**Background**
Research groups want film and water samples from the deepest trenches, but few can hire a ship with 11 km of cable. They need a deep-sea camera lander: a free vehicle that sinks from a small ship, works alone at the seabed and comes back to the surface. We expect to build 5 a year.

**Goals**
- Work at 11,000 m.
- Film with its own light for 9 hours, drawing 30 W at 14.8 V.
- Bring up two water samples of at least 25 L each, closed on command.
- Carry the customer's conductivity and temperature logger upright: a cylinder 84 mm across and 810 mm long, 7.3 kg.
- Keep the frame at least 1 m above the seabed while it works.
- Return by either of two independent means: a command from the ship, or a time preset up to three days ahead.
- Be found at the surface by day and by night.
- Carry a payload, weighed in water and including sampling gear, logger and trim, of 18 kg as supplied and 54 kg with flotation added.

**Constraints**
- Ready to launch: at most 300 kg in air, lifted by one crane hook. A tag line may pull with 500 N anywhere on the frame.
- Stowed, without the surface marker, the lifting rope and whatever stays on the seabed: at most 2.7 x 1.45 x 0.65 m.
- Seawater at 2 °C and about 1,130 bar; before that, a sun-heated deck.
- Electrical connectors with the usual 7/16-20 UNF stem, since crews carry spares.
- Charging, timer setting and video readout without opening a pressure housing.
- Two people prepare it between dives with hand tools.
- Building cost of about 60,000 euros, without the logger.

## Design

**What 11 km of water asks**

The sea presses with about 113 MPa, so the air that I house myself belongs in spheres. Apart from the logger and a bought beacon, everything else is flooded, solid or potted. On deck the lander may weigh 300 kg, but in water only a few kilograms of lift bring it home, so I choose materials by their weight in water. At launch the crane lifts 280 x 9.81 = 2.75 kN and a tag line pulls with 500 N.

**Glass that houses and lifts**

A 432 mm glass sphere with a 23 mm wall carries 113 x 216² / (216² - 193²) = 560 MPa, all compression. It displaces 43 kg of seawater and weighs 27 kg. A titanium sphere of that size, worked at 800 MPa, needs a 16 mm wall and weighs 38 kg. It would lift 5 kg where glass lifts 16, and the cost aim rules it out as well.

Two spheres split the risk: the upper one holds the acoustic release and radio, the lower one the camera and timer. Six 254 mm glass floats add 8.8 - 4.9 = 3.9 kg each.

Every port through the glass seals on O-rings. Inside its groove, a purge port's wall carries 2 x 113 x 7.4² / (7.4² - 4²) = 319 MPa, and an adapter's, round a wider bore, up to 542 MPa. Titanium grade 2 yields at 275 MPa, so purge ports, their caps and all port adapters are of grade 5, which yields at three times that stress and costs more.

**One column, with the floats outside**

The spheres stand one above the other, over two bottles and the trim weight, in a frame 2,438 mm high and 610 mm wide. Side by side, with float pods on the flanks, they would need at least 1.5 m of width. With the floats inside the column, three more rows of 312 mm would make it 3.4 m high. So three square pods hang on each side. Glass stays high and iron low, which keeps the lander upright.

**A frame that hardly weighs in water**

Two pultruded fibreglass channels, 152 x 38 x 6 mm, are the posts. The model names PBT-GF30, a moulding compound; a pultruded grade must replace it before release. Aluminium channels of that section would add about 6 kg in water, one and a half floats. Thinner ones would still corrode beside stainless bolts and the release current.

Side plates of 19 mm polyethylene float, and give rounded edges and hand holds. At depth they shrink 0.92% more than the posts: a bolt 610 mm from the fixed one sees 5.6 mm of movement. One bolt therefore locates each plate, and the other post bolts lie in slots. On a hot deck the halves grow 3.8 mm into a 6 mm seam.

Twelve 25.4 mm rungs tie the sides together. A 500 N pull at mid-span bends one to 44 MPa.

Each sphere sits in a chamfered opening in the front plate. A crossbar presses it from behind through felt squeezed by 4.5 mm, which follows the glass as it shrinks by about 1.3 mm.

**Letting go without a moving seal**

A motor in a dry housing needs a shaft through a seal, and the sea would push an 8 mm shaft in with 113 x 50 = 5.7 kN. I use a steel wire that a current dissolves in seawater.

The 47.4 kg anchor hangs in a chain between two hooks, at 29° a side, so each leg carries 266 N in air. The chain pulls 20 mm from the hook's pin and the wire holds at 78 mm, so the wire carries 68 N; its loop breaks at 800 N. If either hook opens, the chain runs out through the anchor's ring.

On deck, a broken wire would drop 47 kg on the crew. Until launch, a pull-out pin through block and hook prevents that; it would bear 266 x 20 / 23.4 = 227 N. The hook's hole is 3 mm wider than the pin, which therefore slides out freely while the wire holds. The lowest rung stands in line with it, so a cord led over that rung pulls it out. Its ring must be set upright, because lying flat it can catch on the post's flange. The two pins, the same as the trip levers', are loose deck kit and aren't drawn; their holes are. One left in would keep that hook shut, so both must be back on deck before the crane lets go.

With 9 kg of lift at the seabed, the parted loop still feels 13 N. I estimate that it slips off under 4 N. The acoustic hook and the timer hook have separate batteries, boards and spheres. The timer counts to 99 hours.

**Closing the bottles**

Eight-inch PVC pipe, 920 mm long, gives about 29 L. A motor for each cap would mean four more pressure-proof drives. Instead one spring inside each bottle pulls both caps shut, and one burn wire frees both.

Cocked, the spring pulls 270 N at 80 mm from the cap's pin, or 21.6 N m. The lanyard holds that with 580 N. Two lanyards pull the trip lever at 80 mm and the wire holds it at 150 mm: 2 x 580 x 80 / 150 = 620 N, against 1,800 N to break the loop. Shut, the spring still gives 185 N against about 110 N of water on the bottom cap.

**Camera, light and power**

The camera and two lamps look 25° down to the rear. Two 148 Wh packs feed 30 W for 296 / 30 = 9.9 hours. The focus servo gives 0.33 N m steadily, which a 2:1 gear makes 0.66 N m at the lens; the lens's drag is still to be measured.

Each connector sphere has four connectors and a purge port. Spare pins charge the packs, set the timer and read the video. Cables of 7 mm are taped to the rungs, and the leads between a sphere's halves have a turn of slack, so that it opens before anything is unplugged.

**Making five a year**

No part pays for a mould; the largest run is 140 shims. The posts, rungs and bottle pipes are sawn from stock and drilled in jigs. Polyethylene and PVC sheet is routed, which wants flat parts with rounded inner corners. Levers and decks are laser-cut. Bottle ends, caps and ports are turned. Only the camera mount, with its slanted seats, is printed in nylon. Glass, connectors, acoustic module, chain and barbell-plate weights are bought.

**Building it and turning it round**

Each side is bolted up on the bench, then joined by the top beam and two front rungs. The sphere plate, panels, burn wires and bottles follow, then the closed spheres from the rear with their crossbars, the other rungs, the pods, and last the flag, the beacon and the anchor.

Before a dive, a crew member pins the anchor hooks and trip levers, cocks each cap with 57 N on a 380 mm bar, fits new burn wires and draws them up by one bolt each. The pins come out at launch.

**Verdict on each target**

The deck stand I call for below isn't in the model that follows yet, and it holds up the lander's release.

- Depth: glass and connectors are bought for 11,000 m; the purge ports need a proof test, and the complete lander is to be tested.
- Power: 14.8 V and 30 W for 9.9 h at rated capacity. Nine hours take 91% of it, so what the packs yield at 2 °C, less the diodes' loss, is to be worked out and tested; if it falls short, larger packs must go in.
- Samples: volume met, about 29 L each against 25; closing at depth is to be tested. Water that swells on the way up lifts a cap at about 0.18 bar, so some of it is lost.
- Logger: met, drawn at 84 x 810 mm; its 7.3 kg bends the forked shelf to 24 MPa, against 205 at yield, and two bands keep it upright.
- Height over the seabed: 1.14 m in still water on firm ground. Sinking 0.14 m into ooze uses up the margin, and a current tilts the chain; both are to be worked out and tested, and the chain lengthened to suit.
- Return: two independent hooks and 99 h are provided; slip-off of the parted loop is to be tested.
- Finding it: flag, strobe and radio on the mast; range to be tested.
- Payload: bottles, logger and trim weigh about 19 kg in water and leave 9 kg of lift, by estimate; 18 kg is to be confirmed by weighing in water. 54 kg is missed as built: it needs at least nine more floats, and the frame has no places for them. Their glass and the 54 - 19 = 35 kg of added payload would make it at least 280 + 9 x 4.9 + 35 = 359 kg. To the buyer: may the lander pass 300 kg with flotation added, or is 18 kg enough?
- Mass: not shown. I estimate 280 kg, too near 300 to pass unweighed. One hook takes the bridle, whose 2,500 kg is about where such rope breaks; its working load with knots is to be worked out, and the whole lifting path proof-tested. Tag line: open. A rung's 44 MPa compares with about 200 for fibreglass in bending, but its threaded ends, the hand holds and the pods are to be worked out and tested.
- Stowed size: met, 2.44 x 1.29 x 0.57 m over pod ties and cables, within 2.7 x 1.45 x 0.65 m.
- Hot deck and cold sea: slots and seam allow for both; to be tested. How hot the packs get behind sunlit glass is still to be worked out.
- Connectors: met, every one on a sphere or lamp has the 7/16-20 stem. Service with closed housings: wired for, to be tested.
- Two-person preparation: missed until a stand holds the lander upright on deck; the work itself is to be tested.
- Cost: not costed; a priced parts list must settle it before release. Glass housings, stock sections and the absence of moulds serve it.

Weak spots still open: the camera's axis meets the seabed 6.6 m away, where the lamps' light is to be worked out, and misses the bait bracket, which must move into view. The upper sphere shades part of the transducer's view, so the transducer must move clear of it. The bottle springs are 304 and need inspection; a grade that resists seawater better must replace them.

A weak spot I don't accept: upright on deck, the lander must be lashed, and until then it can topple. A stand fixed to the deck must hold it; its size has to be worked out for the ship's roll.

design.py (build123d, millimetres) builds the pieces and their assembly, and ends with product, the parts list, where each made piece names the folder of its shop programs. Its other words: bodies: what moves as one, the first standing still; joins: how the copies of a body hold; joints: a tree, each at 0 in the pose drawn; after: joints that move first; holds_by: the pair that keeps a setting, or hand, or load; stops: copies that meet at the end of a range; couples: gears, screws, belts and cables; springs: their two ends; cables: drawn only; order: each copy with the way it comes from, and how far; show: about six seconds of the product at work; stands: false if it is held, hung or bolted down; comes_out: pulls right out; bends: pressed aside as the other moves; yearly: how many are made in a year; spec: the ratings, loads, sizes and flows of such a product; drives: what moves each axis; tools: tool points with their payload; balances: it walks, flies, swims or balances. Part 1 of 5:

FILE: design.py
"""Omega deep sea camera lander: a free vehicle that sinks on an anchor, films and takes water at the seabed, drops the anchor and floats up.

Heights are counted from the frame's foot; -y is the rear (connectors and lamps), +y the front (sphere plate and CTD).
"""
import math
from functools import cache

from build123d import *

# ---------------------------------------------------------------- stock and standard holes
THICK, THIN = 19, 12.7  # 3/4 and 1/2 inch plastic sheet
FRP_T = 6  # wall of the pultruded sections and panels
CLEAR = {3: 3.4, 4: 4.5, 5: 5.5, 6: 6.6, 8: 9}
PITCH = {3: 0.5, 4: 0.7, 5: 0.8, 6: 1, 8: 1.25}
FLANGED = {6: (10, 6.6, 14.2), 8: (13, 8.1, 18)}  # DIN 6921: across flats, height, flange
LOCK_NUT_H = {6: 9.1, 8: 11.1}  # DIN 6926
UNF_D, UNF_PITCH = 11.1, 1.27  # 7/16-20 UNF, the thread of subsea bulkhead connectors
SHRINK, SWELL = 0.0092, 0.003  # how polyethylene moves against fibreglass: at 11 km and 2 C, and on a hot deck
SHIM_T, SHIM_W, SHIM_SLOT, SHIM_LEG, SHIM_BACK = 1.5, 24, 8.5, 12, 18  # stock that nests varies by up to 1.2 a side: shims are picked to suit

# ---------------------------------------------------------------- frame
FRAME_H, FRAME_W, FRAME_D = 2438, 610, 533
OUTER_X = FRAME_W / 2
INNER_X = OUTER_X - THICK
SIDE_SPLIT, SIDE_GAP = FRAME_H / 2, 6  # each side is two plates that the post splices; on a hot deck they grow 3.8 into the seam, and their bolts have 2 of play
SIDE_CORNER, SIDE_ROUND = 25, 5
GRIP_L, GRIP_W, GRIP_Y = 140, 40, 195
GRIP_Z = (260, 700, 1110, 1840, 2270)  # hand holds along both edges
RUNG_D, RUNG_Y, RUNG_THREAD = 25.4, 250, 25
RUNG_Z = (65, 455, 1036, 1428, 2000, 2372)
POST_W, POST_FLANGE, POST_FOOT = 152, 38, 5
POST_Y, WEB_X, FLANGE_X = POST_W / 2, INNER_X - FRP_T, 265
POST_BOLT_Z = (250, 550, 800, 2260)
SPAN = 2 * INNER_X - 1  # plates and bars that lie between the sides
BEAM_W, BEAM_H, BEAM_L, BEAM_TOP, BEAM_BOLT_Z = POST_W - 2 * FRP_T - 2 * SHIM_T, 50, 2 * WEB_X - 2, 2432, 2404
BAR_LEG, BAR_BOLT_Z = 38, 19
BAR_TOP = POST_FOOT + BAR_LEG

# ---------------------------------------------------------------- glass spheres and what holds them
GLASS_R, GLASS_WALL = 216, 23
BORE_R = GLASS_R - GLASS_WALL
CAMERA_Z, COMMAND_Z = 1672, 2155
SPHERE_Z = (CAMERA_Z, COMMAND_Z)
TAPE_W, TAPE_T = 50, 1.2
SEAT = 2  # chamfer on which the glass bears
PLATE_FOOT, PLATE_BOLT_PAIR = 1398, 20
PLATE_SEAT_R = round(math.sqrt(GLASS_R ** 2 - (POST_Y + SEAT) ** 2) + 0.05, 1)
VENT_D, VENT_X, VENT_Z = 50, 217, (1442, 1914, 2386)
PLATE_BOLT_Z = (VENT_Z[0], *(z + s * PLATE_BOLT_PAIR for z in SPHERE_Z for s in (-1, 1)))
CUSHION_L, CUSHION_W, CUSHION_T, CUSHION_SQUEEZE = 100, 70, 12.5, 4.5
CROSSBAR_W, CROSSBAR_FLANGE, CROSSBAR_PAIR = 76, 22, 18
CROSSBAR_Y = GLASS_R + CUSHION_T - CUSHION_SQUEEZE
BRACKET_T, BRACKET_H, BRACKET_SHORT, BRACKET_LONG, BRACKET_BOLT = 3, 70, 38, 58, 42

# ---------------------------------------------------------------- float pods
FLOAT_R, FLOAT_X = 127, 477
FLOAT_WALL = 12  # 650 MPa in the glass at 11 km
FLOAT_SEAM = 1.5
POD_PITCH = 312
POD_Z = tuple(CAMERA_Z + 38 + k * POD_PITCH for k in (-1, 0, 1))
POD_CHANNEL_W, POD_CHANNEL_FLANGE, POD_CHANNEL_L, POD_WEB_BOLT = 140, 45, 304, 110
POD_TIP_X, POD_ROOT_X, POD_H, POD_CORNER = 610, OUTER_X + FRP_T + 1, POD_PITCH - 2, 10
POD_FACE_Y = POD_CHANNEL_W / 2 - FRP_T - SHIM_T
POD_INNER_Y = POD_FACE_Y - THIN
POD_SEAT_R = round(math.sqrt(FLOAT_R ** 2 - (POD_INNER_Y + SEAT) ** 2) + 0.05, 1)
POD_ROOT_SPOT, POD_TIP_SPOT = (335, 105), (585, 128)  # x, and height either side of the float
SPACER_D, SPACER_SINK_D, SPACER_SINK, SPACER_THREAD = 20, 20.5, 1.5, 21
POD_TIE_Y, POD_TIE_TAIL = -35, 60  # a tie on each pod's top corner, to hang a marker light from
SPACER_L = 2 * (POD_INNER_Y + SPACER_SINK)

# ---------------------------------------------------------------- penetrators
PORT_TILT, PORT_RING, SWITCH_TILT = 8, 31, 28  # degrees: the pentagon's centre above the pole, its radius; the pressure switch
PORT_D, SPOT_D, SPOT_R = 11.3, 32, GLASS_R - 0.6
GLASS_HOLE, LINER_D, LINER_L = 12.5, 12.1, 22  # a hole closes by 0.23 at 11 km; a PTFE liner keeps the thread off the glass
ADAPTER_D, ADAPTER_T = 30, 6
SEAL_BORE, SEAL_CORD = 15, 2
GROOVE_D, GROOVE_W, GROOVE_DEEP = 17.3, 2.5, 1.5  # face groove for the 15 x 2 O-ring
STEM_L, HEX_AF, HEX_H = 50, 22, 7
CONNECTOR_D, CONNECTOR_H, PLUG_D, PLUG_H, PLUG_BORE = 15.5, 16, 19, 30, 15
PAD_D, PAD_T, WASHER_T, STEM_NUT_AF, STEM_NUT_H = 26, 3, 2.5, 17, 6.5  # inside the glass
DISC_SPRING_OD = 25  # outside
DISC_SPRING_ID = 12.2  # inside
DISC_SPRING_T = 1.5  # thickness
DISC_SPRING_L0 = 2.05  # height, unloaded
DISC_SPRING_H0 = 0.55  # height of the cone, travel to flat
PURGE_AF, PURGE_D, PURGE_PITCH, PURGE_H, PURGE_NECK, PURGE_NECK_D, PURGE_ROOM, PURGE_DEEP = 25, 24, 1, 12, 3, 22, 8, 11
PURGE_CAP_D, PURGE_CAP_H, PURGE_CAP_DEEP, PURGE_CAP_THREAD = 30, 16, 11.5, 10
PURGE_BORE, PURGE_BORE_DEEP, PURGE_SEAT, PURGE_BALL, PURGE_SCREW_L = 5, 36, 3.5, 4.5, 6  # the valve in the stem
PURGE_SPRING_D, PURGE_SPRING_WIRE, PURGE_SPRING_COILS, PURGE_PRELOAD = 4.4, 0.5, 16, 6  # 3.4 N, against 0.8 N of air on the ball

# ---------------------------------------------------------------- inside the spheres
# Each ring is bonded while screwed to a setting bar that lies across the ground equator: that holds RING_Z to 0.3, and the bed takes up the bore's error.
# The decks then lie 25 below the rims, and the contents of the two halves stay 8 apart.
RING_Z, RING_ID, RING_SCREW_R, RING_SCREWS = 28, 340, 178, 6
RING_BED, RING_SLOT = 2, 7  # at depth the glass closes in by 1.3: a soft bed round the ring and slots in the deck give way
RING_OD = tuple(round(2 * (math.sqrt(BORE_R ** 2 - z ** 2) - RING_BED) - 0.1, 1) for z in (RING_Z, RING_Z + THIN))
DECK_D, DECK_T, WINDOW_D, WINDOW_AT = 372, 3, 32, (135, 45)
GROMMET_D, GROMMET_BORE, GROMMET_LIP = 38, 25, 2.2
STANDOFF_D, STANDOFF_L = 4.2, 12
BOARD_L, BOARD_W, BOARD_T, BOARD_INSET, BOARD_CORNER, BOARD_HOLE, HEADER_H, XH_PITCH = 100, 70, 1.6, 5, 3, 3.2, 7, 2.5
HEADERS = {
    "pack 1": (-32, 28), "pack 2": (-14, 28), "out 1": (6, 29), "out 2": (20, 29), "out 3": (34, 29),
    "service": (-44, 4), "reed": (-34, -29), "commands": (-19, -29), "servo": (-3, -29),
}
ACOUSTIC_L, ACOUSTIC_W, ACOUSTIC_HEADER_H = 150, 90, 12
ACOUSTIC_HEADERS = {"transducer": (-40, 34), "commands": (0, 34)}
PACK_L, PACK_W, PACK_H = 165, 60, 34
PACK_PAD_T, PACK_PAD_SQUEEZE = 3, 1
STRAP_T, STRAP_W, STRAP_R, STRAP_EAR, STRAP_SCREW = 1.5, 30, 1.5, 22, 99
PACK_RISE = PACK_PAD_T - PACK_PAD_SQUEEZE  # foam keeps the pouch off the deck and the strap
STRAP_IN, STRAP_H = PACK_L / 2 + 3, PACK_H + 2 * PACK_RISE
RELEASE_BOARD_AT, ACOUSTIC_AT, CAMERA_BOARD_AT, TIMER_BOARD_AT = (0, 75), (0, -22), (53, 88), (-53, 88)  # all face the equator, where a hand reaches their sockets
RELEASE_PACK_Y, BEACON_PACK_Y, CAMERA_PACK_Y = -112, -15, (-112, -50, 12)
STROBE_AT, RADIO_AT, RADIO_SCREW = (0, 145), (-70, 98), 30  # awash at the surface, so they only back up the beacon on the mast
GAUGE_AT, FUSE_AT, FUSE_L, DRIVER_AT = (0, 88), (125, 52), 32, ((20, 146), (60, 141))
REED_ANGLES, REED_W, REED_L = (30, 150, 30, 30), 8, 28  # release, timer, camera, beacons: on the rings, 35 from a magnet on the glass
LENS_TILT = 25  # the camera looks down under the crossbar, square through the glass
CAMERA_W, CAMERA_H, CAMERA_L, CAMERA_BACK = 80, 60, 40, 60
LENS_D, LENS_L, FOCUS_D, FOCUS_FROM, FOCUS_L = 58, 60, 62, 10, 25
MODULE, RING_TEETH, PINION_TEETH, GEAR_W, BACKLASH = 1, 80, 40, 7, 0.1
GEAR_HUB_D, GEAR_HUB_L, GEAR_BORE, GEAR_SCREW_L = 75, 8, FOCUS_D + 0.1, 6
SPLINE_D, SPLINE_ROOT, SPLINE_TEETH, SPLINE_PLAY, SPLINE_DEEP = 5.9, 5.4, 25, 0.1, 3.4  # the 25-tooth spline of standard servos
SERVO_X, SERVO_Z = MODULE * (RING_TEETH + PINION_TEETH) / 2, 104
SERVO_L, SERVO_W, SERVO_AXIS, SERVO_UP, SERVO_DOWN, SERVO_TOP, SERVO_EAR_T = 40.4, 20, 10.1, 10, 26.7, 15.4, 2.5
SERVO_HOLES = [(x, y) for x in (-34.85, 14.65) for y in (-5, 5)]
GEAR_Z = SERVO_Z + SERVO_TOP - SPLINE_DEEP
MOUNT_T, MOUNT_X, MOUNT_Y, TRIPOD_WASHER = 5, (-58, 90), (-62, 4), (18, 6.4, 1.6)
MOUNT_SCREWS = [(x, y) for x in (MOUNT_X[0] + 8, MOUNT_X[1] - 8) for y in (MOUNT_Y[0] + 8, MOUNT_Y[1] - 8)]

# ---------------------------------------------------------------- lamps, transducer, mast and bridle
LAMP_W, LAMP_H, LAMP_T, LAMP_CORNER, LAMP_Y, LAMP_Z = 62, 72, 31, 10, 200, 1577
LAMP_POCKET_D, LED_D, LED_T, LAMP_FILL, LAMP_WINDOW_T, LAMP_AXIS, LAMP_PAIR, LAMP_THREAD = 48, 42, 2, 4, 8, 11, 18, 15
LAMP_SEAL, LAMP_CORD, LAMP_GLAND_D, LAMP_GLAND_DEEP = 47, 2.5, 51.8, 3.3  # squeezed by 20%, and by 13% when the window has shrunk at depth
LAMP_WINDOW_D = LAMP_POCKET_D - 0.2
BEZEL_T, BEZEL_BORE, BEZEL_SCREWS = 3, 44, [(u * 24, v * 29) for u in (-1, 1) for v in (-1, 1)]
LAMP_WIRE_D, LAMP_WIRE_Y, LAMP_PORT_DEEP, LAMP_STEM_L, LAMP_PLUG_L, LED_LEAD_D, LED_NOTCH, LED_PAD_Y = 5, -20, 22, 12, 95, 1.3, 7, -14
LAMP_X = INNER_X - THIN - LAMP_W / 2
LAMP_MOUNT_W, LAMP_MOUNT_Z, LAMP_MOUNT_BOLT_Z = 50, (1470, 1620), 1495
LAMP_BOLTS = [(LAMP_Z + u * LAMP_PAIR * math.cos(math.radians(LENS_TILT)), -u * LAMP_PAIR * math.sin(math.radians(LENS_TILT))) for u in (-1, 1)]  # height, y: the lamps look where the lens does
TRANSDUCER_D, TRANSDUCER_H, TRANSDUCER_STEM, TRANSDUCER_AT = 66, 75, 16, (-208, -118, 2286)
SHELF_X, SHELF_H, SHELF_STEP, SHELF_REACH, SHELF_HOLE_D = (-279, -240, -182), 74, 14, 80, TRANSDUCER_STEM + 1
SHELF_BOLT_Z, SHELF_SLOT = (2308, 2342), 9  # the transducer's cable slips in sideways
MAST_D, MAST_Y, MAST_TOP, SOCKET_W, SOCKET_L, SOCKET_H = 12, -36, 3330, 26, 47, 25.4
MAST_FOOT = SHELF_BOLT_Z[1] - 20
BEACON_D, BEACON_L, BEACON_LENS, BEACON_WHIP, TIE_W, TIE_T, TIE_Z = 28, 250, 40, 200, 7.6, 1.6, (60, 170)
FLAG_H, FLAG_L, FLAG_TIP, FLAG_T, FLAG_SLEEVE = 400, 330, (70, 110), 0.5, 330
ROPE_D, ROPE_X, ROPE_HOLE, ROPE_APEX, ROPE_EYE, KNOT_D = 12, 185, 14, 2950, 35, 32
BACKING_L, BACKING_W, BACKING_T = 120, 80, 10  # spreads a leg's pull to the top beam's flanges
BUSH_D, BUSH_HOLE, BUSH_L, BUSH_FLANGE_D, BUSH_FLANGE, BUSH_BELL, BUSH_HEEL, WHIPPING_AT = 36, 36.5, 20, 50, 6, 10, 4, 17
CHAFE_D, CHAFE_FROM, CHAFE_L = 19, 72, 250

# ---------------------------------------------------------------- water bottles and their panels
BOTTLE_D, BOTTLE_WALL, BOTTLE_L, BOTTLE_X, BOTTLE_Z = 219.1, 8.7, 920, 142, 805  # 8 inch schedule 40 pipe, whose wall is 8.2 to 9.2
SADDLE_T, SADDLE_W, SADDLE_H = 4, 72, 25.4
TONGUE_W, TONGUE_L, TONGUE_ROOT, TONGUE_SLOT = 24, 5.5, 4.5, (40, 32)  # the tongues carry a full bottle, and rise by up to 5.2 as it shrinks at depth
BOTTLE_Y = POST_Y - SADDLE_T - BOTTLE_D / 2
END_H, END_LAND, END_FACE_D, SPIGOT_L, SPIGOT_WALL, MOUTH_D, MOUTH_L, MOUTH_SEAT = 40, 8, 165, 25, 6, 106, 15, 2.9
END_BLEND = 18  # the shoulder rounds into the pipe
SPIGOT_D = 200.4  # goes into the pipe's smallest bore, 200.7, with a gap-filling adhesive
CAP_D, CAP_T, CAP_PLUG_D, CAP_PLUG_L, CAP_SEAL, CAP_CORD = 140, 20, 103, 8, 110, 5
CAP_GROOVE_W, CAP_GROOVE_DEEP, CAP_GROOVE_ANGLE, CAP_GROOVE_ENTRY = 6.5, 4.3, 76, 7  # a dovetail keeps the O-ring in the cap's face while the swelling sample blows past it on the way up
CAP_SWING, CAP_OVER, HINGE_R, HINGE_H = 55, 10, 88, 10  # the caps tip about a pin at the inboard rim, and a little further to be hooked on
ARM_R, ARM_FOOT, ARM_END, HANDLE_W, HANDLE_H, TAIL_L, TAIL_ANGLE, ARM_SCREW = 13, 27, 140, 26, 88, 38, 135, 38
TAIL_NOTCH, TAIL_FLOOR = 7, 8  # the lanyard's eye hooks in here, one cap at a time
# A cap is cocked from behind the frame, with 57 N on a 380 mm bar and its extension in the handle's square. The other bottle's cocking pin, pushed through
# clevis and heel, then holds it open with no hand on it, and the lanyard is hooked on slack.
DRIVE_SQUARE, DRIVE_AT = 12.9, 24  # for the 1/2 inch square drive of ISO 1174
HEEL_L, HEEL_R, HEEL_ANGLE, CAP_HOLD = 20, 9, 175, 8  # the pin bears 1.1 kN, and holds the cap this many degrees past cocked
CLEVIS_NOSE, CLEVIS_BACK, CLEVIS_TOP, CLEVIS_SLOT, CLEVIS_SCREW, NOTCH_DEEP, NOTCH_W, NOTCH_R = 20, 12, 11, THIN + 0.6, 5, 22, 42, 6.5
CLEVIS_FLOOR = round(HEEL_R - HEEL_L * math.sin(math.radians(HEEL_ANGLE + CAP_SWING + CAP_OVER)), 2)  # under the pin: it stops the heel of a cap that is pulled right back
VALVE_D, VALVE_SPOT, VALVE_THREAD, TAP_Z = 8, 18, 12, 625
EYE_OUT, EYE_IN, EYE_COLLAR, EYE_RISE, EYE_SHANK = 36, 20, 20, 18, 13  # M6 eye bolt
SPRING_D, SPRING_WIRE, SPRING_FREE, SPRING_COILS = 46, 4.5, 551, 104  # 270 N cocked and 185 N shut, against 110 N that a full bottle puts on its bottom cap
PANEL_Z, PANEL_H, TAB_H, PANEL_BOLTS, PANEL_FILLET = (430, 1012), 226, 92, (25, 200), 4
BAND_W, BAND_T, BAND_BITE, BAND_SPRINGS, BAND_Z, BAND_HALF, SLOT_W, SLOT_L = 12.7, 0.7, 0.15, 16, (71, 233), 89, 6, 20
CTD_D, CTD_Z, CTD_GUARD_D, CTD_SADDLE_W, CTD_BAND_Z, CTD_BAND_HALF = 84, (290, 400, 770, 820, 1100), 50, 56, (45, 190), 34
CTD_Y = POST_Y + FRP_T + SADDLE_T + CTD_D / 2
CTD_TAIL_D, CTD_SHELF_W, CTD_SHELF_H, CTD_SHELF_REACH, CTD_SHELF_SLOT, CTD_SHELF_CORNER = 28, 90, 62, 76, 30, 8  # the logger stands on a forked shelf, and its bands only keep it upright
PANEL_PAIR_X, PANEL_PAIR_Z = 32, 18  # two bolts at each panel's foot: for the CTD's shelf below and the fairlead above
FAIRLEAD_Z = PANEL_Z[1] + PANEL_PAIR_Z
FAIRLEAD_W, FAIRLEAD_RIM, FAIRLEAD_EYE_X, FAIRLEAD_EYE_D, FAIRLEAD_ROUND = 90, 22, 19, 18, 4

# ---------------------------------------------------------------- releases
PIN_D, PIN_HOLE, PIN_GRIP, PIN_HEAD_D, PIN_HEAD_T, PIN_GROOVE_D, PIN_GROOVE_W, PIN_END, PIN_PLAY = 8, 8.3, 28, 13, 2.5, 6, 0.9, 3, 0.5  # play for silt
LEVER_T, LEVER_SLOT = 8, 9
TRIP_X, TRIP_Z, TRIP_SWING, TRIP_W, TRIP_NECK, TRIP_EYE, TRIP_WIRE = 170, 1056, 30, 24, 14, 80, 150  # pays out 39 of lanyard, of which a cap takes 31
TRIP_BLOCK_X, TRIP_BLOCK_Y, TRIP_BLOCK_T, TRIP_BOLTS = (-40, 76), (-20, 19), PIN_GRIP - FRP_T, ((-31, 3), (67, 3))  # outboard and up from the lever's pin
TRIP_Y = POST_Y + FRP_T + LEVER_SLOT / 2
COCK_ARM, COCK_PULL = 45, 36  # a pin through block, lever and panel bears 2 kN until the wire is taken up, and is pulled out over the rung at launch
COCK_WINDOW, TRIP_OVER = 11, 1.5  # the lever's wide hole, and the degrees from its armed place to its stop: the pin is free over 9 of the wire's length
TRIP_WAY_END = COCK_ARM + TRIP_W / 2 + 0.5
COCK_GRIP, COCK_TIP, COCK_BALL, COCK_OUT, COCK_HEAD_D, COCK_HEAD_T, COCK_TAB, COCK_TAB_T, COCK_EYE, COCK_EYE_Z, COCK_RING, COCK_WIRE = 30, 8.5, 3, 0.1, 12, 2.5, 9, 4, 2.8, 8.6, 25, 1.8
TANG_L, THIMBLE_D, THIMBLE_L, THIMBLE_SQUARE, THIMBLE_PIN_AT = 17, 20, 14, LEVER_T + 0.4, 3.5  # a plastic thimble keeps the live wire off each lever
THIMBLE_ROOT, THIMBLE_GROOVE_W, THIMBLE_GROOVE_AT, ROLL_PIN_D, ROLL_PIN_L = 16, 3, 9.5, 2.5, 16
RELEASE_ROPE, BOTTLE_ROPE = (0.8, 1.1), (1.2, 1.6)  # bare and coated: a loop bears 70 N on a hook and breaks at 800, and bears 620 N on a trip lever and breaks at 1800
BURN_HALF, BURN_GAP, BURN_GAP_AT, BURN_HOLE, FERRULE_D, FERRULE_L, FERRULE_WAY = 9, 5, 2, 1.8, 5.5, 5, 6
BURN_PLUG_W, BURN_PLUG_X, BURN_POT_DEEP, BURN_JOINT, BURN_LEAD_W, BURN_LEAD_Z = 30, (-28, 50), 11, 24, 10, 6  # the potting holds 26 of the lead's jacket
TAKE_UP, JAM_NUT_H = 5, 3  # a plug stands off its wall, and its bolt draws it this far either way to suit the loop; a thin nut then locks the bolt
BURN_STAND = JAM_NUT_H + TAKE_UP
BURN_GUIDE, BURN_FORK = 20, 17  # from that bolt to the one that keeps a release plug from turning, and to the end of the plug's fork; a bottle plug slides along the post's flange
TRIP_PLUG_Y = POST_Y + BURN_PLUG_W / 2 + 0.5
LINK_D, LINK_P, LINK_W = 6, 42, 24  # DIN 763 6 x 42
CHAIN_ANGLE, LEG_LINKS, DROP_LINKS, ASCENT = 29, 9, 17, 600
HOOK_Z, HOOK_SWING, HOOK_HUB, HOOK_STOP = 50, 90, 12, 22
HOOK_TAIL_X, HOOK_TAIL_W, HOOK_WIRE = 5, 14, 78
HOOK_OFFSET, HOOK_SEAT, HOOK_TOE, HOOK_TOE_L = 20, 17, 14, 38  # the freed hook tips its flat toe by 90 degrees, so the link slides off
LINK_EYE, LINK_SIDE = LINK_W / 2 - LINK_D, (LINK_P - LINK_W) / 2 + LINK_D
LINK_APEX = HOOK_SEAT - LINK_EYE + math.sqrt(LINK_EYE ** 2 - (LEVER_T / 2) ** 2) - 0.02  # the end link bears on the toe's corners
SIN, COS = math.sin(math.radians(CHAIN_ANGLE)), math.cos(math.radians(CHAIN_ANGLE))
LEG_L = LINK_APEX + LEG_LINKS * LINK_P + LINK_EYE - 0.2
HOOK_X = round(LINK_SIDE + LEG_L * SIN + HOOK_OFFSET * COS, 1)
VEE_Z = HOOK_Z + HOOK_OFFSET * SIN - LEG_L * COS
BLOCK_T, BLOCK_NOSE, BLOCK_SLOT_END, BLOCK_EAR, BLOCK_EAR_T, BLOCK_BOLT = 25.4, 14, 36, 48, 14, 34
KEEPER_L, KEEPER_T = 45, 8.7  # the block reaches over the toe, so that a slack chain can't jump off
LOCK_AT, LOCK_W, LOCK_RISE = (15, 18), 24, 12.7  # outboard and up from the hook's pin: until launch, a loose cocking pin, not drawn, locks the hook between two cheeks on the block
ANCHOR_RING_D, ANCHOR_RING_WIRE, SHACKLE_D, SHACKLE_IN, SHACKLE_L = 127, 10, 8, 16, 32
ANCHOR_PLATE_D, ANCHOR_PLATE_T, ANCHOR_SLOT = 160, 6, (21.4, LINK_D)
RING_CENTRE_Z = VEE_Z + LINK_W / 2 - ANCHOR_RING_D / 2 + ANCHOR_RING_WIRE + 0.02
SHACKLE_Z = RING_CENTRE_Z - ANCHOR_RING_D / 2 + ANCHOR_RING_WIRE + 0.02
HOVER = round(SHACKLE_L + DROP_LINKS * LINK_P + LINK_D - SHACKLE_Z, 1)  # the frame's foot above the seabed
WEIGHT_D, WEIGHT_T, WEIGHT_BORE, WEIGHT_HUB, WEIGHT_RIM, WEIGHT_RECESS, ANCHOR_DISCS = 255, 34, 29, 70, 20, 4, 4
TRIM_T, TRIM_RECESS = 24, 8
CRADLE_X, CRADLE_Y, CRADLE_BOLT, CRADLE_SCREW_X, CRADLE_PILOT = 135, 130, (102, 99), 70, 3.5
WALL_L, WALL_H, HORN_W, WALL_LOW = 310, 80, 24, 26
SPINDLE_D, SPINDLE_L, COLLAR_D, COLLAR_T = 28, 150, 60, 16  # with the caps shut, a disc lifts off it and comes out to the front
BAIT_BAR, BAIT_TAB, BAIT_HOLE, BAIT_BOLT_Z = (125, 278, 90, 140), (130, 245, 205), (188, 162, 68, 38), (103, 127)
ELECTRODE_L, ELECTRODE_W, ELECTRODE_T, ELECTRODE_Z = 90, 40, 2, 1160  # seawater return of the burn circuits
CABLE_D, WIRE_D, DATA_D, LANYARD_D, LANYARD_EYE, LASHING_W, LASHING_T, SPLICE_D, SLEEVE_D, SLEEVE_L = 7, 2, 3.5, 3, 9.5, 19, 1.5, 20, 30, 55
PIGTAIL_D, LUG_D, LUG_T, LUG_L, LUG_BARREL_D = 16, 16, 1.2, 36, 9
LASHING_R = (RUNG_D + CABLE_D) / 2 + 0.8  # from a rung's axis to the cable that is taped to it

UP = (Align.CENTER, Align.CENTER, Align.MIN)
DOWN = (Align.CENTER, Align.CENTER, Align.MAX)
SIDES = (-1, 1)
X, Y, Z = Vector(1, 0, 0), Vector(0, 1, 0), Vector(0, 0, 1)


def at(origin, z=Z, x=None):
    return Location(Plane(origin=origin, z_dir=z, x_dir=x))


# ================================================================ features that many pieces share
def round_holes(holes):
    """A sketch of the holes (x, y, d)."""
    with BuildSketch() as sketch:
        for x, y, d in holes:
            with Locations((x, y)):
                Circle(d / 2)
    return sketch.sketch


def slotted_holes(holes, centre):
    """Bolt holes (x, y, d) in polyethylene, each drawn out as far as the plate moves there about its centre"""
    with BuildSketch() as sketch:
        for x, y, d in holes:
            away = Vector(x, y) - Vector(centre)
            travel = round(2 * away.length * (SHRINK + SWELL)) / 2
            with Locations(Vector(x, y) + away * (SHRINK - SWELL) / 2):
                if travel:
                    SlotCenterToCenter(travel, d, rotation=math.degrees(math.atan2(away.Y, away.X)))
                else:
                    Circle(d / 2)
    return sketch.sketch


def jig_hole(point, along, d, depth, **more):
    """One hole of a drilling jig. With "tap", the thread is drawn at its major diameter down to "tap_depth"."""
    return {"at": list(point), "along": list(along), "d": d, "depth": depth, **more}


def tapped(point, along, size, deep, pitch=None):
    pitch = pitch or PITCH[size]
    return jig_hole(point, along, round(size - pitch + 0.01, 1), deep + 3 * pitch, tap=size, tap_depth=deep, pitch=pitch)


def drilled(holes):
    """What the drills and taps of a jig take away."""
    cuts = []
    for hole in holes:
        r, depth = hole["d"] / 2, hole["depth"]
        point = 0 if hole.get("angle") == 180 else 0.6 * r
        mouth = [(hole["tap"] / 2, 0), (hole["tap"] / 2, hole["tap_depth"]), (r, hole["tap_depth"])] if "tap" in hole else [(r, 0)]
        outline = [(0, -1), (mouth[0][0], -1), *mouth[1:], (r, depth), (0, depth + point)]
        section = Face(Wire.make_polygon([(u, 0, v) for u, v in outline]))
        cuts.append(at(hole["at"], hole["along"]) * Solid.revolve(section, 360, Axis.Z))
    return cuts


def revolved(outline, holes=()):
    """A round piece from its outline (r, z), less its jig holes."""
    with BuildPart() as piece:
        with BuildSketch(Plane.XZ):
            Polygon(*outline, align=None)
        revolve(axis=Axis.Z)
        if holes:
            add(drilled(holes), mode=Mode.SUBTRACT)
    return piece.part


def channel(width, flange, start, end, holes):
    """Pultruded channel along z, its back on y = 0."""
    with BuildPart() as piece:
        with BuildSketch(Plane.XY.offset(start)):
            Rectangle(width, flange, align=(Align.CENTER, Align.MIN))
            with Locations((0, FRP_T)):
                Rectangle(width - 2 * FRP_T, flange, align=(Align.CENTER, Align.MIN), mode=Mode.SUBTRACT)
        extrude(amount=end - start)
        add(drilled(holes), mode=Mode.SUBTRACT)
    return piece.part


def web_hole(u, z, d):
    return jig_hole((u, 0, z), (0, 1, 0), d, FRP_T + 1)


def flange_hole(width, side, v, z, d):
    return jig_hole((side * width / 2, v, z), (-side, 0, 0), d, FRP_T + 1)


def hexagon(af, height, z=0):
    with BuildPart() as prism:
        with BuildSketch(Plane.XY.offset(z)):
            RegularPolygon(af / 2, 6, major_radius=False)
        extrude(amount=height)
    return prism.part


# ================================================================ frame
SIDE_HOLES = [  # height, y, diameter
    *[(z, s * RUNG_Y, CLEAR[8]) for z in RUNG_Z for s in SIDES],
    *[(z, 0, CLEAR[8]) for z in (ELECTRODE_Z, *POST_BOLT_Z)],
    *[(z + s * POD_WEB_BOLT, 0, CLEAR[8]) for z in POD_Z for s in SIDES],
    *[(z + s * CROSSBAR_PAIR, BRACKET_BOLT - CROSSBAR_Y, CLEAR[8]) for z in SPHERE_Z for s in SIDES],
    *[(z, y - LAMP_Y, CLEAR[6]) for z, y in ((LAMP_MOUNT_BOLT_Z, 0), *LAMP_BOLTS)],
    *[(HOOK_Z, s * BLOCK_BOLT, CLEAR[8]) for s in SIDES],
    *[(HOOK_Z + HOOK_WIRE - down, 0, CLEAR[6]) for down in (0, BURN_GUIDE)],
    (TRIP_Z - TRIP_WIRE, TRIP_PLUG_Y, CLEAR[6]),
]


def side_plate(low, high, fixed):
    """x is the height in the frame. The bolt at the height "fixed" locates it on the post, and the post's other bolts slide."""
    holes = [hole for hole in SIDE_HOLES if low < hole[0] < high]
    seam = high if low == 0 else low
    with BuildPart() as plate:
        with BuildSketch() as outline:
            with Locations((low, 0)):
                Rectangle(high - low, FRAME_D, align=(Align.MIN, Align.CENTER))
            fillet([v for v in outline.vertices() if abs(v.X - seam) > 1], SIDE_CORNER)
            with Locations(*[(z, s * GRIP_Y) for z in GRIP_Z if low < z < high for s in SIDES]):
                SlotOverall(GRIP_L, GRIP_W, mode=Mode.SUBTRACT)
        extrude(amount=THICK)
        fillet([e for e in plate.edges() if abs(e.center().X - seam) > 1 and abs(e.center().Z - THICK / 2) > 1], SIDE_ROUND)
        extrude(round_holes(hole for hole in holes if abs(hole[1]) > POST_Y), THICK, mode=Mode.SUBTRACT)
        extrude(slotted_holes([hole for hole in holes if abs(hole[1]) < POST_Y], (fixed, 0)), THICK, mode=Mode.SUBTRACT)
    return plate.part


def make_lower_side_plate():
    return side_plate(0, SIDE_SPLIT - SIDE_GAP / 2, POST_BOLT_Z[1])


def make_upper_side_plate():
    return side_plate(SIDE_SPLIT + SIDE_GAP / 2, FRAME_H, POD_Z[1] + POD_WEB_BOLT)


def post_holes(side):
    """The post's back lies on the side plate; its own x runs to the front on the right post, to the rear on the left."""
    line = INNER_X - FLANGE_X
    front = [(z, 8) for z in (BAR_BOLT_Z, BEAM_BOLT_Z, *PLATE_BOLT_Z, *(z + up for z in PANEL_Z for up in PANEL_BOLTS))]
    rear = [(BAR_BOLT_Z, 8), (BEAM_BOLT_Z, 8)]
    if side > 0:
        front += [(z, 6) for z in BAIT_BOLT_Z]
    else:
        rear += [(z, 6) for z in SHELF_BOLT_Z]
    return [
        *[web_hole(y, z, d) for z, y, d in SIDE_HOLES if abs(y) < POST_Y],
        *[flange_hole(POST_W, side, line, z, CLEAR[size]) for z, size in front],
        *[flange_hole(POST_W, -side, line, z, CLEAR[size]) for z, size in rear],
    ]


def make_left_post():
    return channel(POST_W, POST_FLANGE, POST_FOOT, FRAME_H, post_holes(-1))


def make_right_post():
    return channel(POST_W, POST_FLANGE, POST_FOOT, FRAME_H, post_holes(1))


RUNG_HOLES = [tapped((0, 0, s * INNER_X), (0, 0, -s), 8, RUNG_THREAD) for s in SIDES]


def make_rung():
    with BuildPart() as rung:  # solid rod, so that its ends take a thread
        Cylinder(RUNG_D / 2, 2 * INNER_X)
        add(drilled(RUNG_HOLES), mode=Mode.SUBTRACT)
    return rung.part


BEAM_HOLES = [
    *[web_hole(0, s * ROPE_X, BUSH_HOLE) for s in SIDES],
    web_hole(-MAST_Y, -FLANGE_X, MAST_D + 0.5),
    *[flange_hole(BEAM_W, side, BEAM_TOP - BEAM_BOLT_Z, s * FLANGE_X, CLEAR[8]) for side in SIDES for s in SIDES],
]


def make_top_beam():
    return channel(BEAM_W, BEAM_H, -BEAM_L / 2, BEAM_L / 2, BEAM_HOLES)


def make_shim():
    """About the bolt that it is slipped over, open toward -x."""
    with BuildPart() as shim:
        with BuildSketch():
            with Locations(((SHIM_BACK - SHIM_LEG) / 2, 0)):
                RectangleRounded(SHIM_LEG + SHIM_BACK, SHIM_W, 3)
            SlotCenterPoint((-SHIM_LEG, 0), (0, 0), SHIM_SLOT, mode=Mode.SUBTRACT)
        extrude(amount=SHIM_T)
    return shim.part


BAR_HOLES = [
    *[jig_hole((0, BAR_TOP - BAR_BOLT_Z, s * FLANGE_X), (1, 0, 0), CLEAR[8], FRP_T + 1) for s in SIDES],
    *[web_hole(CRADLE_BOLT[1] - POST_Y, s * CRADLE_BOLT[0], CLEAR[6]) for s in SIDES],
]


def make_base_bar():
    with BuildPart() as bar:
        with BuildSketch(Plane.XY.offset(-SPAN / 2)):
            Rectangle(BAR_LEG, FRP_T, align=Align.MIN)
            Rectangle(FRP_T, BAR_LEG, align=Align.MIN)
        extrude(amount=SPAN)
        add(drilled(BAR_HOLES), mode=Mode.SUBTRACT)
    return bar.part


def make_sphere_plate():
    """y is the height in the frame; the glass bears on the top face."""
    with BuildPart() as plate:
        with BuildSketch():
            with Locations((0, (PLATE_FOOT + BEAM_TOP) / 2)):
                RectangleRounded(SPAN, BEAM_TOP - PLATE_FOOT, 4)
            with Locations(*[(0, z) for z in SPHERE_Z]):
                Circle(PLATE_SEAT_R, mode=Mode.SUBTRACT)
        extrude(amount=THICK)
        chamfer([e for e in plate.edges().group_by(Axis.Z)[-1] if e.is_closed], SEAT)
        extrude(round_holes((s * VENT_X, z, VENT_D) for z in VENT_Z for s in SIDES), THICK, mode=Mode.SUBTRACT)
        extrude(slotted_holes([(s * FLANGE_X, z, CLEAR[8]) for z in (*PLATE_BOLT_Z, BEAM_BOLT_Z) for s in SIDES], (0, VENT_Z[1])), THICK, mode=Mode.SUBTRACT)
    return plate.part


CROSSBAR_HOLES = [web_hole(u * CROSSBAR_PAIR, s * FLANGE_X, CLEAR[8]) for u in SIDES for s in SIDES]


def make_crossbar():
    return channel(CROSSBAR_W, CROSSBAR_FLANGE, -SPAN / 2, SPAN / 2, CROSSBAR_HOLES)


def bent_angle(along_x, along_z, t):
    """The section of a bent angle in the xz plane, its outside corner at the origin, inside radius t."""
    with BuildSketch(Plane.XZ) as section:
        Polygon((0, 0), (along_x, 0), (along_x, t), (t, t), (t, along_z), (0, along_z), align=None)
        fillet(section.vertices().sort_by_distance((0, 0, 0))[0], 2 * t)
        fillet(section.vertices().sort_by_distance((t, t, 0))[0], t)
    return section.sketch


def make_crossbar_bracket():
    with BuildPart() as bracket:
        extrude(bent_angle(BRACKET_LONG, BRACKET_SHORT, BRACKET_T), BRACKET_H / 2, both=True)
        with Locations(*[(BRACKET_BOLT, s * CROSSBAR_PAIR, BRACKET_T) for s in SIDES]):
            Hole(CLEAR[8] / 2)
        with Locations(*[at((0, s * CROSSBAR_PAIR, INNER_X - FLANGE_X), X) for s in SIDES]):
            Hole(CLEAR[8] / 2)
    return bracket.part


def make_cushion():
    with BuildPart() as cushion:
        with BuildSketch():
            RectangleRounded(CUSHION_L, CUSHION_W, 6)
        extrude(amount=CUSHION_T)
    return cushion.part


# ================================================================ float pods
POD_CHANNEL_HOLES = [
    *[web_hole(0, s * POD_WEB_BOLT, CLEAR[8]) for s in SIDES],
    *[flange_hole(POD_CHANNEL_W, side, POD_ROOT_SPOT[0] - OUTER_X, s * POD_ROOT_SPOT[1], CLEAR[6]) for side in SIDES for s in SIDES],
]
POD_SPOTS = [(x - FLOAT_X, s * up) for x, up in (POD_ROOT_SPOT, POD_TIP_SPOT) for s in SIDES]


def make_pod_channel():
    return channel(POD_CHANNEL_W, POD_CHANNEL_FLANGE, -POD_CHANNEL_L / 2, POD_CHANNEL_L / 2, POD_CHANNEL_HOLES)


def make_pod_plate():
    """About the float's centre; the float bears on the top face."""
    with BuildPart() as plate:
        with BuildSketch() as outline:
            with Locations(((POD_ROOT_X + POD_TIP_X) / 2 - FLOAT_X, 0)):
                Rectangle(POD_TIP_X - POD_ROOT_X, POD_H)
            fillet(outline.vertices().group_by(Axis.X)[-1], POD_CORNER)
            Circle(POD_SEAT_R, mode=Mode.SUBTRACT)
        extrude(amount=THIN)
        chamfer([e for e in plate.edges().group_by(Axis.Z)[-1] if e.is_closed], SEAT)
        with Locations(*[(x, y, THIN) for x, y in POD_SPOTS]):
            CounterBoreHole(CLEAR[6] / 2, SPACER_SINK_D / 2, SPACER_SINK)
    return plate.part


SPACER_HOLES = [tapped((0, 0, s * SPACER_L / 2), (0, 0, -s), 6, SPACER_THREAD) for s in SIDES]


def make_pod_spacer():
    with BuildPart() as spacer:
        Cylinder(SPACER_D / 2, SPACER_L)
        chamfer(spacer.edges().filter_by(GeomType.CIRCLE), 0.5)
        add(drilled(SPACER_HOLES), mode=Mode.SUBTRACT)
    return spacer.part


def make_pod_tie():
    """Round a spacer on the z axis, with its tail along x."""
    r = SPACER_D / 2 + TIE_T
    with BuildPart() as tie:
        Cylinder(r, TIE_W)
        with Locations((r, 0)):
            Box(7, 9, TIE_W + 4)  # its lock
        Box(POD_TIE_TAIL, TIE_T, TIE_W, align=(Align.MIN, Align.CENTER, Align.CENTER))
        Hole(SPACER_D / 2)
    return tie.part


def make_float():
    with BuildPart() as ball:
        Sphere(FLOAT_R)
        Sphere(FLOAT_R - FLOAT_WALL, mode=Mode.SUBTRACT)
        Torus(FLOAT_R, FLOAT_SEAM / 2, mode=Mode.SUBTRACT)  # the seam where its halves are sealed
    return ball.part


# ================================================================ glass spheres: z runs from the equator to the pole, y is up
PORTS = [Rot(X=-PORT_TILT) * Rot(Z=90 + 72 * k) * Rot(Y=PORT_RING) for k in range(5)]  # purge port, then the connectors anticlockwise
SWITCH_PORT = Rot(X=-SWITCH_TILT)


def shell(inner, outer, start, sweep):
    """The section of a spherical shell between two latitudes."""
    with BuildSketch(Plane.XZ) as section:
        with BuildLine():
            inside, outside = CenterArc((0, 0), inner, start, sweep), CenterArc((0, 0), outer, start, sweep)
            Line(inside @ 0, outside @ 0)
            Line(inside @ 1, outside @ 1)
        make_face()
    return section.sketch


def hemisphere(ports):
    with BuildPart() as glass:
        revolve(shell(BORE_R, GLASS_R, 0, 90), Axis.Z)
        for port in ports:  # each hole has a polished spot face outside and inside
            with Locations(port * Pos(Z=SPOT_R)):
                Cylinder(SPOT_D / 2 + 1, 2, align=UP, mode=Mode.SUBTRACT)
                Cylinder(GLASS_HOLE / 2, GLASS_WALL + 2, align=DOWN, mode=Mode.SUBTRACT)
            with Locations(port * Pos(Z=BORE_R + 0.1)):
                Cylinder(PAD_D / 2 + 1, 2, align=DOWN, mode=Mode.SUBTRACT)
    return glass.part


def make_connector_hemisphere():
    return hemisphere(PORTS)


def make_beacon_hemisphere():
    return hemisphere([SWITCH_PORT])


def make_plain_hemisphere():
    return hemisphere([])


def make_equator_tape():
    half = math.degrees(TAPE_W / 2 / GLASS_R)
    with BuildPart() as tape:
        revolve(shell(GLASS_R + 0.05, GLASS_R + TAPE_T, -half, 2 * half), Axis.Z)
    return tape.part


RING_SPOTS = [(RING_SCREW_R * math.cos(a), RING_SCREW_R * math.sin(a)) for a in (2 * math.pi * k / RING_SCREWS for k in range(RING_SCREWS))]
RING_HOLES = [tapped((x, y, 0), Z, 4, THIN + 2) for x, y in RING_SPOTS]


def make_inner_ring():
    with BuildPart() as ring:
        with BuildSketch(Plane.XZ):
            Polygon((RING_ID / 2, 0), (RING_OD[0] / 2, 0), (RING_OD[1] / 2, THIN), (RING_ID / 2, THIN), align=None)
        revolve(axis=Axis.Z)
        add(drilled(RING_HOLES), mode=Mode.SUBTRACT)
    return ring.part


def make_ring_bedding():
    low, high = RING_OD[0] / 2, RING_OD[1] / 2
    return revolved([(low, 0), (low + RING_BED, 0), (high + RING_BED, THIN), (high, THIN)])


def board_spots(place, length=BOARD_L, width=BOARD_W):
    return [(place[0] + u * (length / 2 - BOARD_INSET), place[1] + v * (width / 2 - BOARD_INSET)) for u in SIDES for v in SIDES]


COMMAND_STANDOFFS = board_spots(RELEASE_BOARD_AT) + board_spots(ACOUSTIC_AT, ACOUSTIC_L, ACOUSTIC_W)
CAMERA_STANDOFFS = board_spots(CAMERA_BOARD_AT) + board_spots(TIMER_BOARD_AT)
BEACON_SCREWS = [STROBE_AT, *[(RADIO_AT[0] + s * RADIO_SCREW, RADIO_AT[1]) for s in SIDES]]


def deck(standoffs=(), packs=(), screws=(), window_y=WINDOW_AT[1]):
    """The top face looks to the pole. Leads and their plugs pass through the two windows."""
    screws = [*screws, *[(s * STRAP_SCREW, y) for y in packs for s in SIDES]]
    with BuildPart() as plate:
        with BuildSketch():
            Circle(DECK_D / 2)
            with Locations(*[(s * WINDOW_AT[0], window_y) for s in SIDES]):
                Circle(WINDOW_D / 2, mode=Mode.SUBTRACT)
            with PolarLocations(RING_SCREW_R, RING_SCREWS):
                SlotOverall(RING_SLOT, CLEAR[4], mode=Mode.SUBTRACT)
        extrude(amount=DECK_T)
        extrude(round_holes([*[(*p, CLEAR[4]) for p in screws], *[(*p, STANDOFF_D) for p in standoffs]]), DECK_T, mode=Mode.SUBTRACT)
    return plate.part


def make_command_deck():
    return deck(COMMAND_STANDOFFS, [RELEASE_PACK_Y])


def make_beacon_deck():
    return deck(packs=[BEACON_PACK_Y], screws=BEACON_SCREWS, window_y=-WINDOW_AT[1])


def make_camera_deck():
    return deck(CAMERA_STANDOFFS, screws=MOUNT_SCREWS)


def make_battery_deck():
    return deck(packs=CAMERA_PACK_Y)


def make_grommet():
    with BuildPart() as grommet:
        with Locations((0, 0, -GROMMET_LIP), (0, 0, DECK_T)):
            Cylinder(GROMMET_D / 2, GROMMET_LIP, align=UP)
        Cylinder(WINDOW_D / 2, DECK_T, align=UP)
        Hole(GROMMET_BORE / 2)
        fillet([edge for rim in (0, -1) for edge in grommet.edges().group_by(Axis.Z)[rim]], 0.4 * GROMMET_LIP)
    return grommet.part


def make_battery_strap():
    out, top, tip = STRAP_IN + STRAP_T, STRAP_H + STRAP_T, STRAP_IN + STRAP_T + STRAP_EAR
    with BuildPart() as strap:
        with BuildSketch(Plane.XZ) as section:
            half = [(STRAP_IN, STRAP_H), (STRAP_IN, 0), (tip, 0), (tip, STRAP_T), (out, STRAP_T), (out, top)]
            Polygon(*half, *[(-x, z) for x, z in half[::-1]], align=None)
            for corners, radius in (((half[0], half[4]), STRAP_R), ((half[1], half[5]), STRAP_R + STRAP_T)):
                fillet([section.vertices().sort_by_distance((s * x, z, 0))[0] for x, z in corners for s in SIDES], radius)
        extrude(amount=STRAP_W / 2, both=True)
        with Locations(*[(s * STRAP_SCREW, 0, STRAP_T) for s in SIDES]):
            Hole(CLEAR[4] / 2)
    return strap.part


def make_battery_pad():
    with BuildPart() as pad:
        with BuildSketch():
            RectangleRounded(PACK_L - 15, STRAP_W, 3)
        extrude(amount=PACK_PAD_T)
    return pad.part


def make_battery_pack():
    with BuildPart() as pack:
        Box(PACK_L, PACK_W, PACK_H, align=UP)
        fillet(pack.edges().filter_by(Axis.X), 4)
    return pack.part


def bare_board(length, width):
    with BuildPart() as board:
        with BuildSketch():
            RectangleRounded(length, width, BOARD_CORNER)
            with GridLocations(length - 2 * BOARD_INSET, width - 2 * BOARD_INSET, 2, 2):
                Circle(BOARD_HOLE / 2, mode=Mode.SUBTRACT)
        extrude(amount=BOARD_T)
    return board.part


def make_controller_board():
    return bare_board(BOARD_L, BOARD_W)

def make_acoustic_board():
    with BuildPart() as board:
        add(bare_board(ACOUSTIC_L, ACOUSTIC_W))
        with Locations((-35, -10, BOARD_T)):
            Cylinder(15, 19, align=UP)  # transmit transformer
        with Locations(*[(x, -25, BOARD_T) for x in (0, 20, 40)]):
            Cylinder(8, 25, align=UP)  # ping capacitors
        with Locations((20, 8, BOARD_T)):
            Box(22, 22, 3, align=UP)
        with Locations(*[(x, y, BOARD_T) for x, y in ACOUSTIC_HEADERS.values()]):
            Box(16, 10, ACOUSTIC_HEADER_H, align=UP)  # keyed sockets
    return board.part


def make_strobe():
    with BuildPart() as strobe:
        Cylinder(22, 22, align=UP)
        Cylinder(17, 58, align=UP)
        fillet(strobe.edges().sort_by(Axis.Z)[-1], 14)
        Cylinder(4 / 2, 12, align=UP, mode=Mode.SUBTRACT)
    return strobe.part


def make_radio_beacon():
    with BuildPart() as radio:
        Box(95, 45, 26, align=UP)
        fillet(radio.edges().filter_by(Axis.Z), 4)
        with Locations(at((35, 0, 20), Y)):
            Cylinder(4, 65, align=UP)  # helical aerial, upright
        with Locations(*[(s * RADIO_SCREW, 0) for s in SIDES]):
            Cylinder(4 / 2, 12, align=UP, mode=Mode.SUBTRACT)
    return radio.part


def make_vacuum_gauge():
    with BuildPart() as gauge:
        Cylinder(20, 22, align=UP)
        with Locations((0, 0, 22)):
            Hole(18, 3)
        with Locations((0, 6, 19)):
            Box(1.5, 18, 1, align=UP)
    return gauge.part


def make_reed_switch():
    with BuildPart() as switch:
        Box(REED_W, REED_L, REED_W, align=UP)
    return switch.part


def make_fuse_holder():
    with BuildPart() as holder:
        Box(12, FUSE_L, 12, align=UP)
        Box(10, 20, 22, align=UP)  # cap over the blade fuse
    return holder.part


def make_led_driver():
    with BuildPart() as driver:
        Box(32, 20, 12, align=UP)
        fillet(driver.edges().filter_by(Axis.Z), 1.5)
    return driver.part


# ---------------------------------------------------------------- penetrators: z = 0 is the shoulder, the stem points down
def face_groove():
    return make_washer(GROOVE_D + GROOVE_W, GROOVE_D - GROOVE_W, GROOVE_DEEP)


def make_port_adapter():
    with BuildPart() as adapter:
        Cylinder(ADAPTER_D / 2, ADAPTER_T, align=UP)
        chamfer(adapter.edges().filter_by(GeomType.CIRCLE), 0.5)
        Hole(PORT_D / 2)
        with Locations((0, 0, 0), (0, 0, ADAPTER_T - GROOVE_DEEP)):
            add(face_groove(), mode=Mode.SUBTRACT)
    return adapter.part


def make_washer(outer, bore, t):
    with BuildPart() as washer:
        Cylinder(outer / 2, t, align=UP)
        Hole(bore / 2)
    return washer.part


def make_port_pad():
    return make_washer(PAD_D, PORT_D + 0.2, PAD_T)


def make_disc_spring_disc():
    with BuildPart() as disc:
        with BuildSketch(Plane.XZ):  # the cone's section; T is measured upright, so that L0 = H0 + T
            Polygon((DISC_SPRING_OD / 2, 0), (DISC_SPRING_OD / 2, DISC_SPRING_T), (DISC_SPRING_ID / 2, DISC_SPRING_L0), (DISC_SPRING_ID / 2, DISC_SPRING_H0), align=None)
            fillet(vertices(), 0.12 * DISC_SPRING_T)
        revolve(axis=Axis.Z)
    return disc.part


def make_thin_nut(af, height, d):
    with BuildPart() as nut:
        add(hexagon(af, height))
        Hole(d / 2)
    return nut.part


def make_o_ring(bore, cord):
    with BuildPart() as ring:
        Torus((bore + cord) / 2, cord / 2)
    return ring.part


def make_bulkhead_connector():
    with BuildPart() as connector:
        add(hexagon(HEX_AF, HEX_H))
        Cylinder(UNF_D / 2, STEM_L, align=DOWN)
        Cylinder(CONNECTOR_D / 2, HEX_H + CONNECTOR_H, align=UP)
    return connector.part


def make_cable_plug():
    with BuildPart() as plug:
        Cylinder(PLUG_D / 2, PLUG_H - 8, align=UP)
        with Locations((0, 0, PLUG_H - 8)):
            Cone(PLUG_D / 2, CABLE_D / 2 + 1.5, 8, align=UP)
        Cylinder(PLUG_BORE / 2, CONNECTOR_H - 4, align=UP, mode=Mode.SUBTRACT)
    return plug.part


def make_pressure_switch():
    with BuildPart() as switch:
        Cylinder(ADAPTER_D / 2, 20, align=UP)
        chamfer(switch.edges().sort_by(Axis.Z)[-1], 1.5)
        with Locations((0, 0, 20)):
            Hole(10, 1)  # diaphragm
        Cylinder(UNF_D / 2, STEM_L, align=DOWN)
    return switch.part


PURGE_TOP = HEX_H + PURGE_H
PURGE_STEM_L, PURGE_THREAD_END = 45, -15
PURGE_STEM = [(UNF_D / 2 - 1, -PURGE_STEM_L), (UNF_D / 2, 1 - PURGE_STEM_L), (UNF_D / 2, 0)]
PURGE_BOSS = [(PURGE_NECK_D / 2, PURGE_TOP), (PURGE_NECK_D / 2, PURGE_TOP - PURGE_NECK + 0.5), (PURGE_D / 2, PURGE_TOP - PURGE_NECK - 0.5), (PURGE_D / 2, HEX_H + PURGE_NECK), (PURGE_NECK_D / 2, HEX_H + PURGE_NECK), (PURGE_NECK_D / 2, HEX_H)]
PURGE_SEAT_Z = PURGE_BORE_DEEP - PURGE_STEM_L + 0.6 * (PURGE_BORE - PURGE_SEAT) / 2
PURGE_HOLES = [
    jig_hole((0, 0, PURGE_TOP), (0, 0, -1), PURGE_ROOM, PURGE_DEEP), jig_hole((0, 0, PURGE_TOP), (0, 0, -1), PURGE_SEAT, PURGE_TOP - PURGE_SEAT_Z + 1),
    {**tapped((0, 0, -PURGE_STEM_L), (0, 0, 1), 6, PURGE_SCREW_L + 2), "depth": PURGE_BORE_DEEP},
]
BALL_Z = PURGE_SEAT_Z - math.sqrt(PURGE_BALL ** 2 - PURGE_SEAT ** 2) / 2
PURGE_SPRING_Z = PURGE_SCREW_L - PURGE_STEM_L
PURGE_SPRING_L = round(BALL_Z - math.sqrt((PURGE_BALL / 2) ** 2 - (PURGE_SPRING_D / 2 - PURGE_SPRING_WIRE) ** 2) - PURGE_SPRING_Z, 2)


def make_purge_port():
    """A spring holds the ball up against its seat. A pin pushes it open from outside, to draw the vacuum or to let the air back in."""
    with BuildPart() as port:
        add(hexagon(PURGE_AF, HEX_H))
        with BuildSketch(Plane.XZ):
            Polygon((0, -PURGE_STEM_L), *PURGE_STEM, (PURGE_NECK_D / 2, 0), *PURGE_BOSS[::-1], (0, PURGE_TOP), align=None)
        revolve(axis=Axis.Z)
        with Locations((0, 0, PURGE_TOP - GROOVE_DEEP)):
            add(face_groove(), mode=Mode.SUBTRACT)
        add(drilled(PURGE_HOLES), mode=Mode.SUBTRACT)
    return port.part


def make_purge_cap():
    """Its floor seats on the port's face and O-ring, and the sea presses it shut."""
    with BuildPart() as cap:
        Cylinder(PURGE_CAP_D / 2, PURGE_CAP_H, align=UP)
        chamfer(cap.edges().sort_by(Axis.Z)[-1], 1.5)
        Cylinder(PURGE_D / 2, PURGE_CAP_THREAD, align=UP, mode=Mode.SUBTRACT)
        Cylinder((PURGE_D - PURGE_PITCH) / 2, PURGE_CAP_DEEP, align=UP, mode=Mode.SUBTRACT)
    return cap.part


def make_purge_ball():
    with BuildPart() as ball:
        Sphere(PURGE_BALL / 2)
    return ball.part


def make_purge_screw():
    """The air passes through its socket."""
    with BuildPart() as screw:
        Cylinder(6 / 2, PURGE_SCREW_L, align=DOWN)
        add(hexagon(3, PURGE_SCREW_L, -PURGE_SCREW_L), mode=Mode.SUBTRACT)
    return screw.part


def make_purge_spring():
    return make_washer(PURGE_SPRING_D, PURGE_SPRING_D - 2 * PURGE_SPRING_WIRE, PURGE_SPRING_L)


# ---------------------------------------------------------------- camera and focus drive: z runs along the lens from the sphere's centre
LENS = Rot(X=LENS_TILT)
SERVO = Pos(SERVO_X, 0, SERVO_Z) * Rot(Z=-90)
CAMERA_FRONT = CAMERA_BACK + CAMERA_L
TRIPOD = at((0, -CAMERA_H / 2 - MOUNT_T, CAMERA_BACK + CAMERA_L / 2), -Y)


def make_camera():
    with BuildPart() as camera:
        with BuildSketch(Plane.XY.offset(CAMERA_BACK)):
            RectangleRounded(CAMERA_W, CAMERA_H, 6)
        extrude(amount=CAMERA_L)
        with Locations((0, 0, CAMERA_FRONT)):
            Cylinder(LENS_D / 2, LENS_L, align=UP)
        with Locations((0, 0, CAMERA_FRONT + FOCUS_FROM - 0.1)):
            add(make_washer(FOCUS_D, LENS_D - 4, FOCUS_L + 0.2), mode=Mode.SUBTRACT)
        with Locations((0, 0, CAMERA_FRONT + LENS_L - 8)):
            Cone(16, LENS_D / 2 - 3, 8, align=UP, mode=Mode.SUBTRACT)
        with Locations(TRIPOD):
            Cylinder(6 / 2, MOUNT_T + 9, align=DOWN, mode=Mode.SUBTRACT)
    return camera.part


def make_focus_ring():
    return make_washer(FOCUS_D, LENS_D - 3.9, FOCUS_L)


def teeth(count):
    """Involute teeth of 20 degrees, the first on +x."""
    pitch, pressure = MODULE * count / 2, math.radians(20)
    base, root, tip = pitch * math.cos(pressure), pitch - 1.25 * MODULE, pitch + MODULE
    involute = lambda r: math.tan(a := math.acos(min(base / r, 1))) - a
    half = lambda r: (math.pi * MODULE / 2 - BACKLASH) / (2 * pitch) + involute(pitch) - involute(r)
    polar = lambda r, a: (r * math.cos(a), r * math.sin(a))
    with BuildLine() as tooth:
        for s in SIDES:
            ThreePointArc(*[polar(r, s * half(r)) for r in (root, pitch, tip)])
        Line(polar(tip, -half(tip)), polar(tip, half(tip)))
        Line(polar(root, half(root)), polar(root, 2 * math.pi / count - half(root)))
    return Face(Wire([edge.rotate(Axis.Z, 360 * k / count) for k in range(count) for edge in tooth.edges()]))


GEAR_SCREW_Z = GEAR_W + GEAR_HUB_L / 2
GEAR_HOLES = [tapped((0, GEAR_HUB_D / 2, GEAR_SCREW_Z), -Y, 3, (GEAR_HUB_D - FOCUS_D) / 2 + 1.5)]


def make_lens_gear():
    with BuildPart() as gear:
        extrude(teeth(RING_TEETH), GEAR_W)
        Cylinder(GEAR_HUB_D / 2, GEAR_W + GEAR_HUB_L, align=UP)
        Hole(GEAR_BORE / 2)
        add(drilled(GEAR_HOLES), mode=Mode.SUBTRACT)
    return gear.part


def spline_points(play=0):
    turn = math.pi / SPLINE_TEETH
    return [(r * math.cos(k * turn), r * math.sin(k * turn)) for k, r in enumerate(SPLINE_TEETH * [(SPLINE_D + play) / 2, (SPLINE_ROOT + play) / 2])]
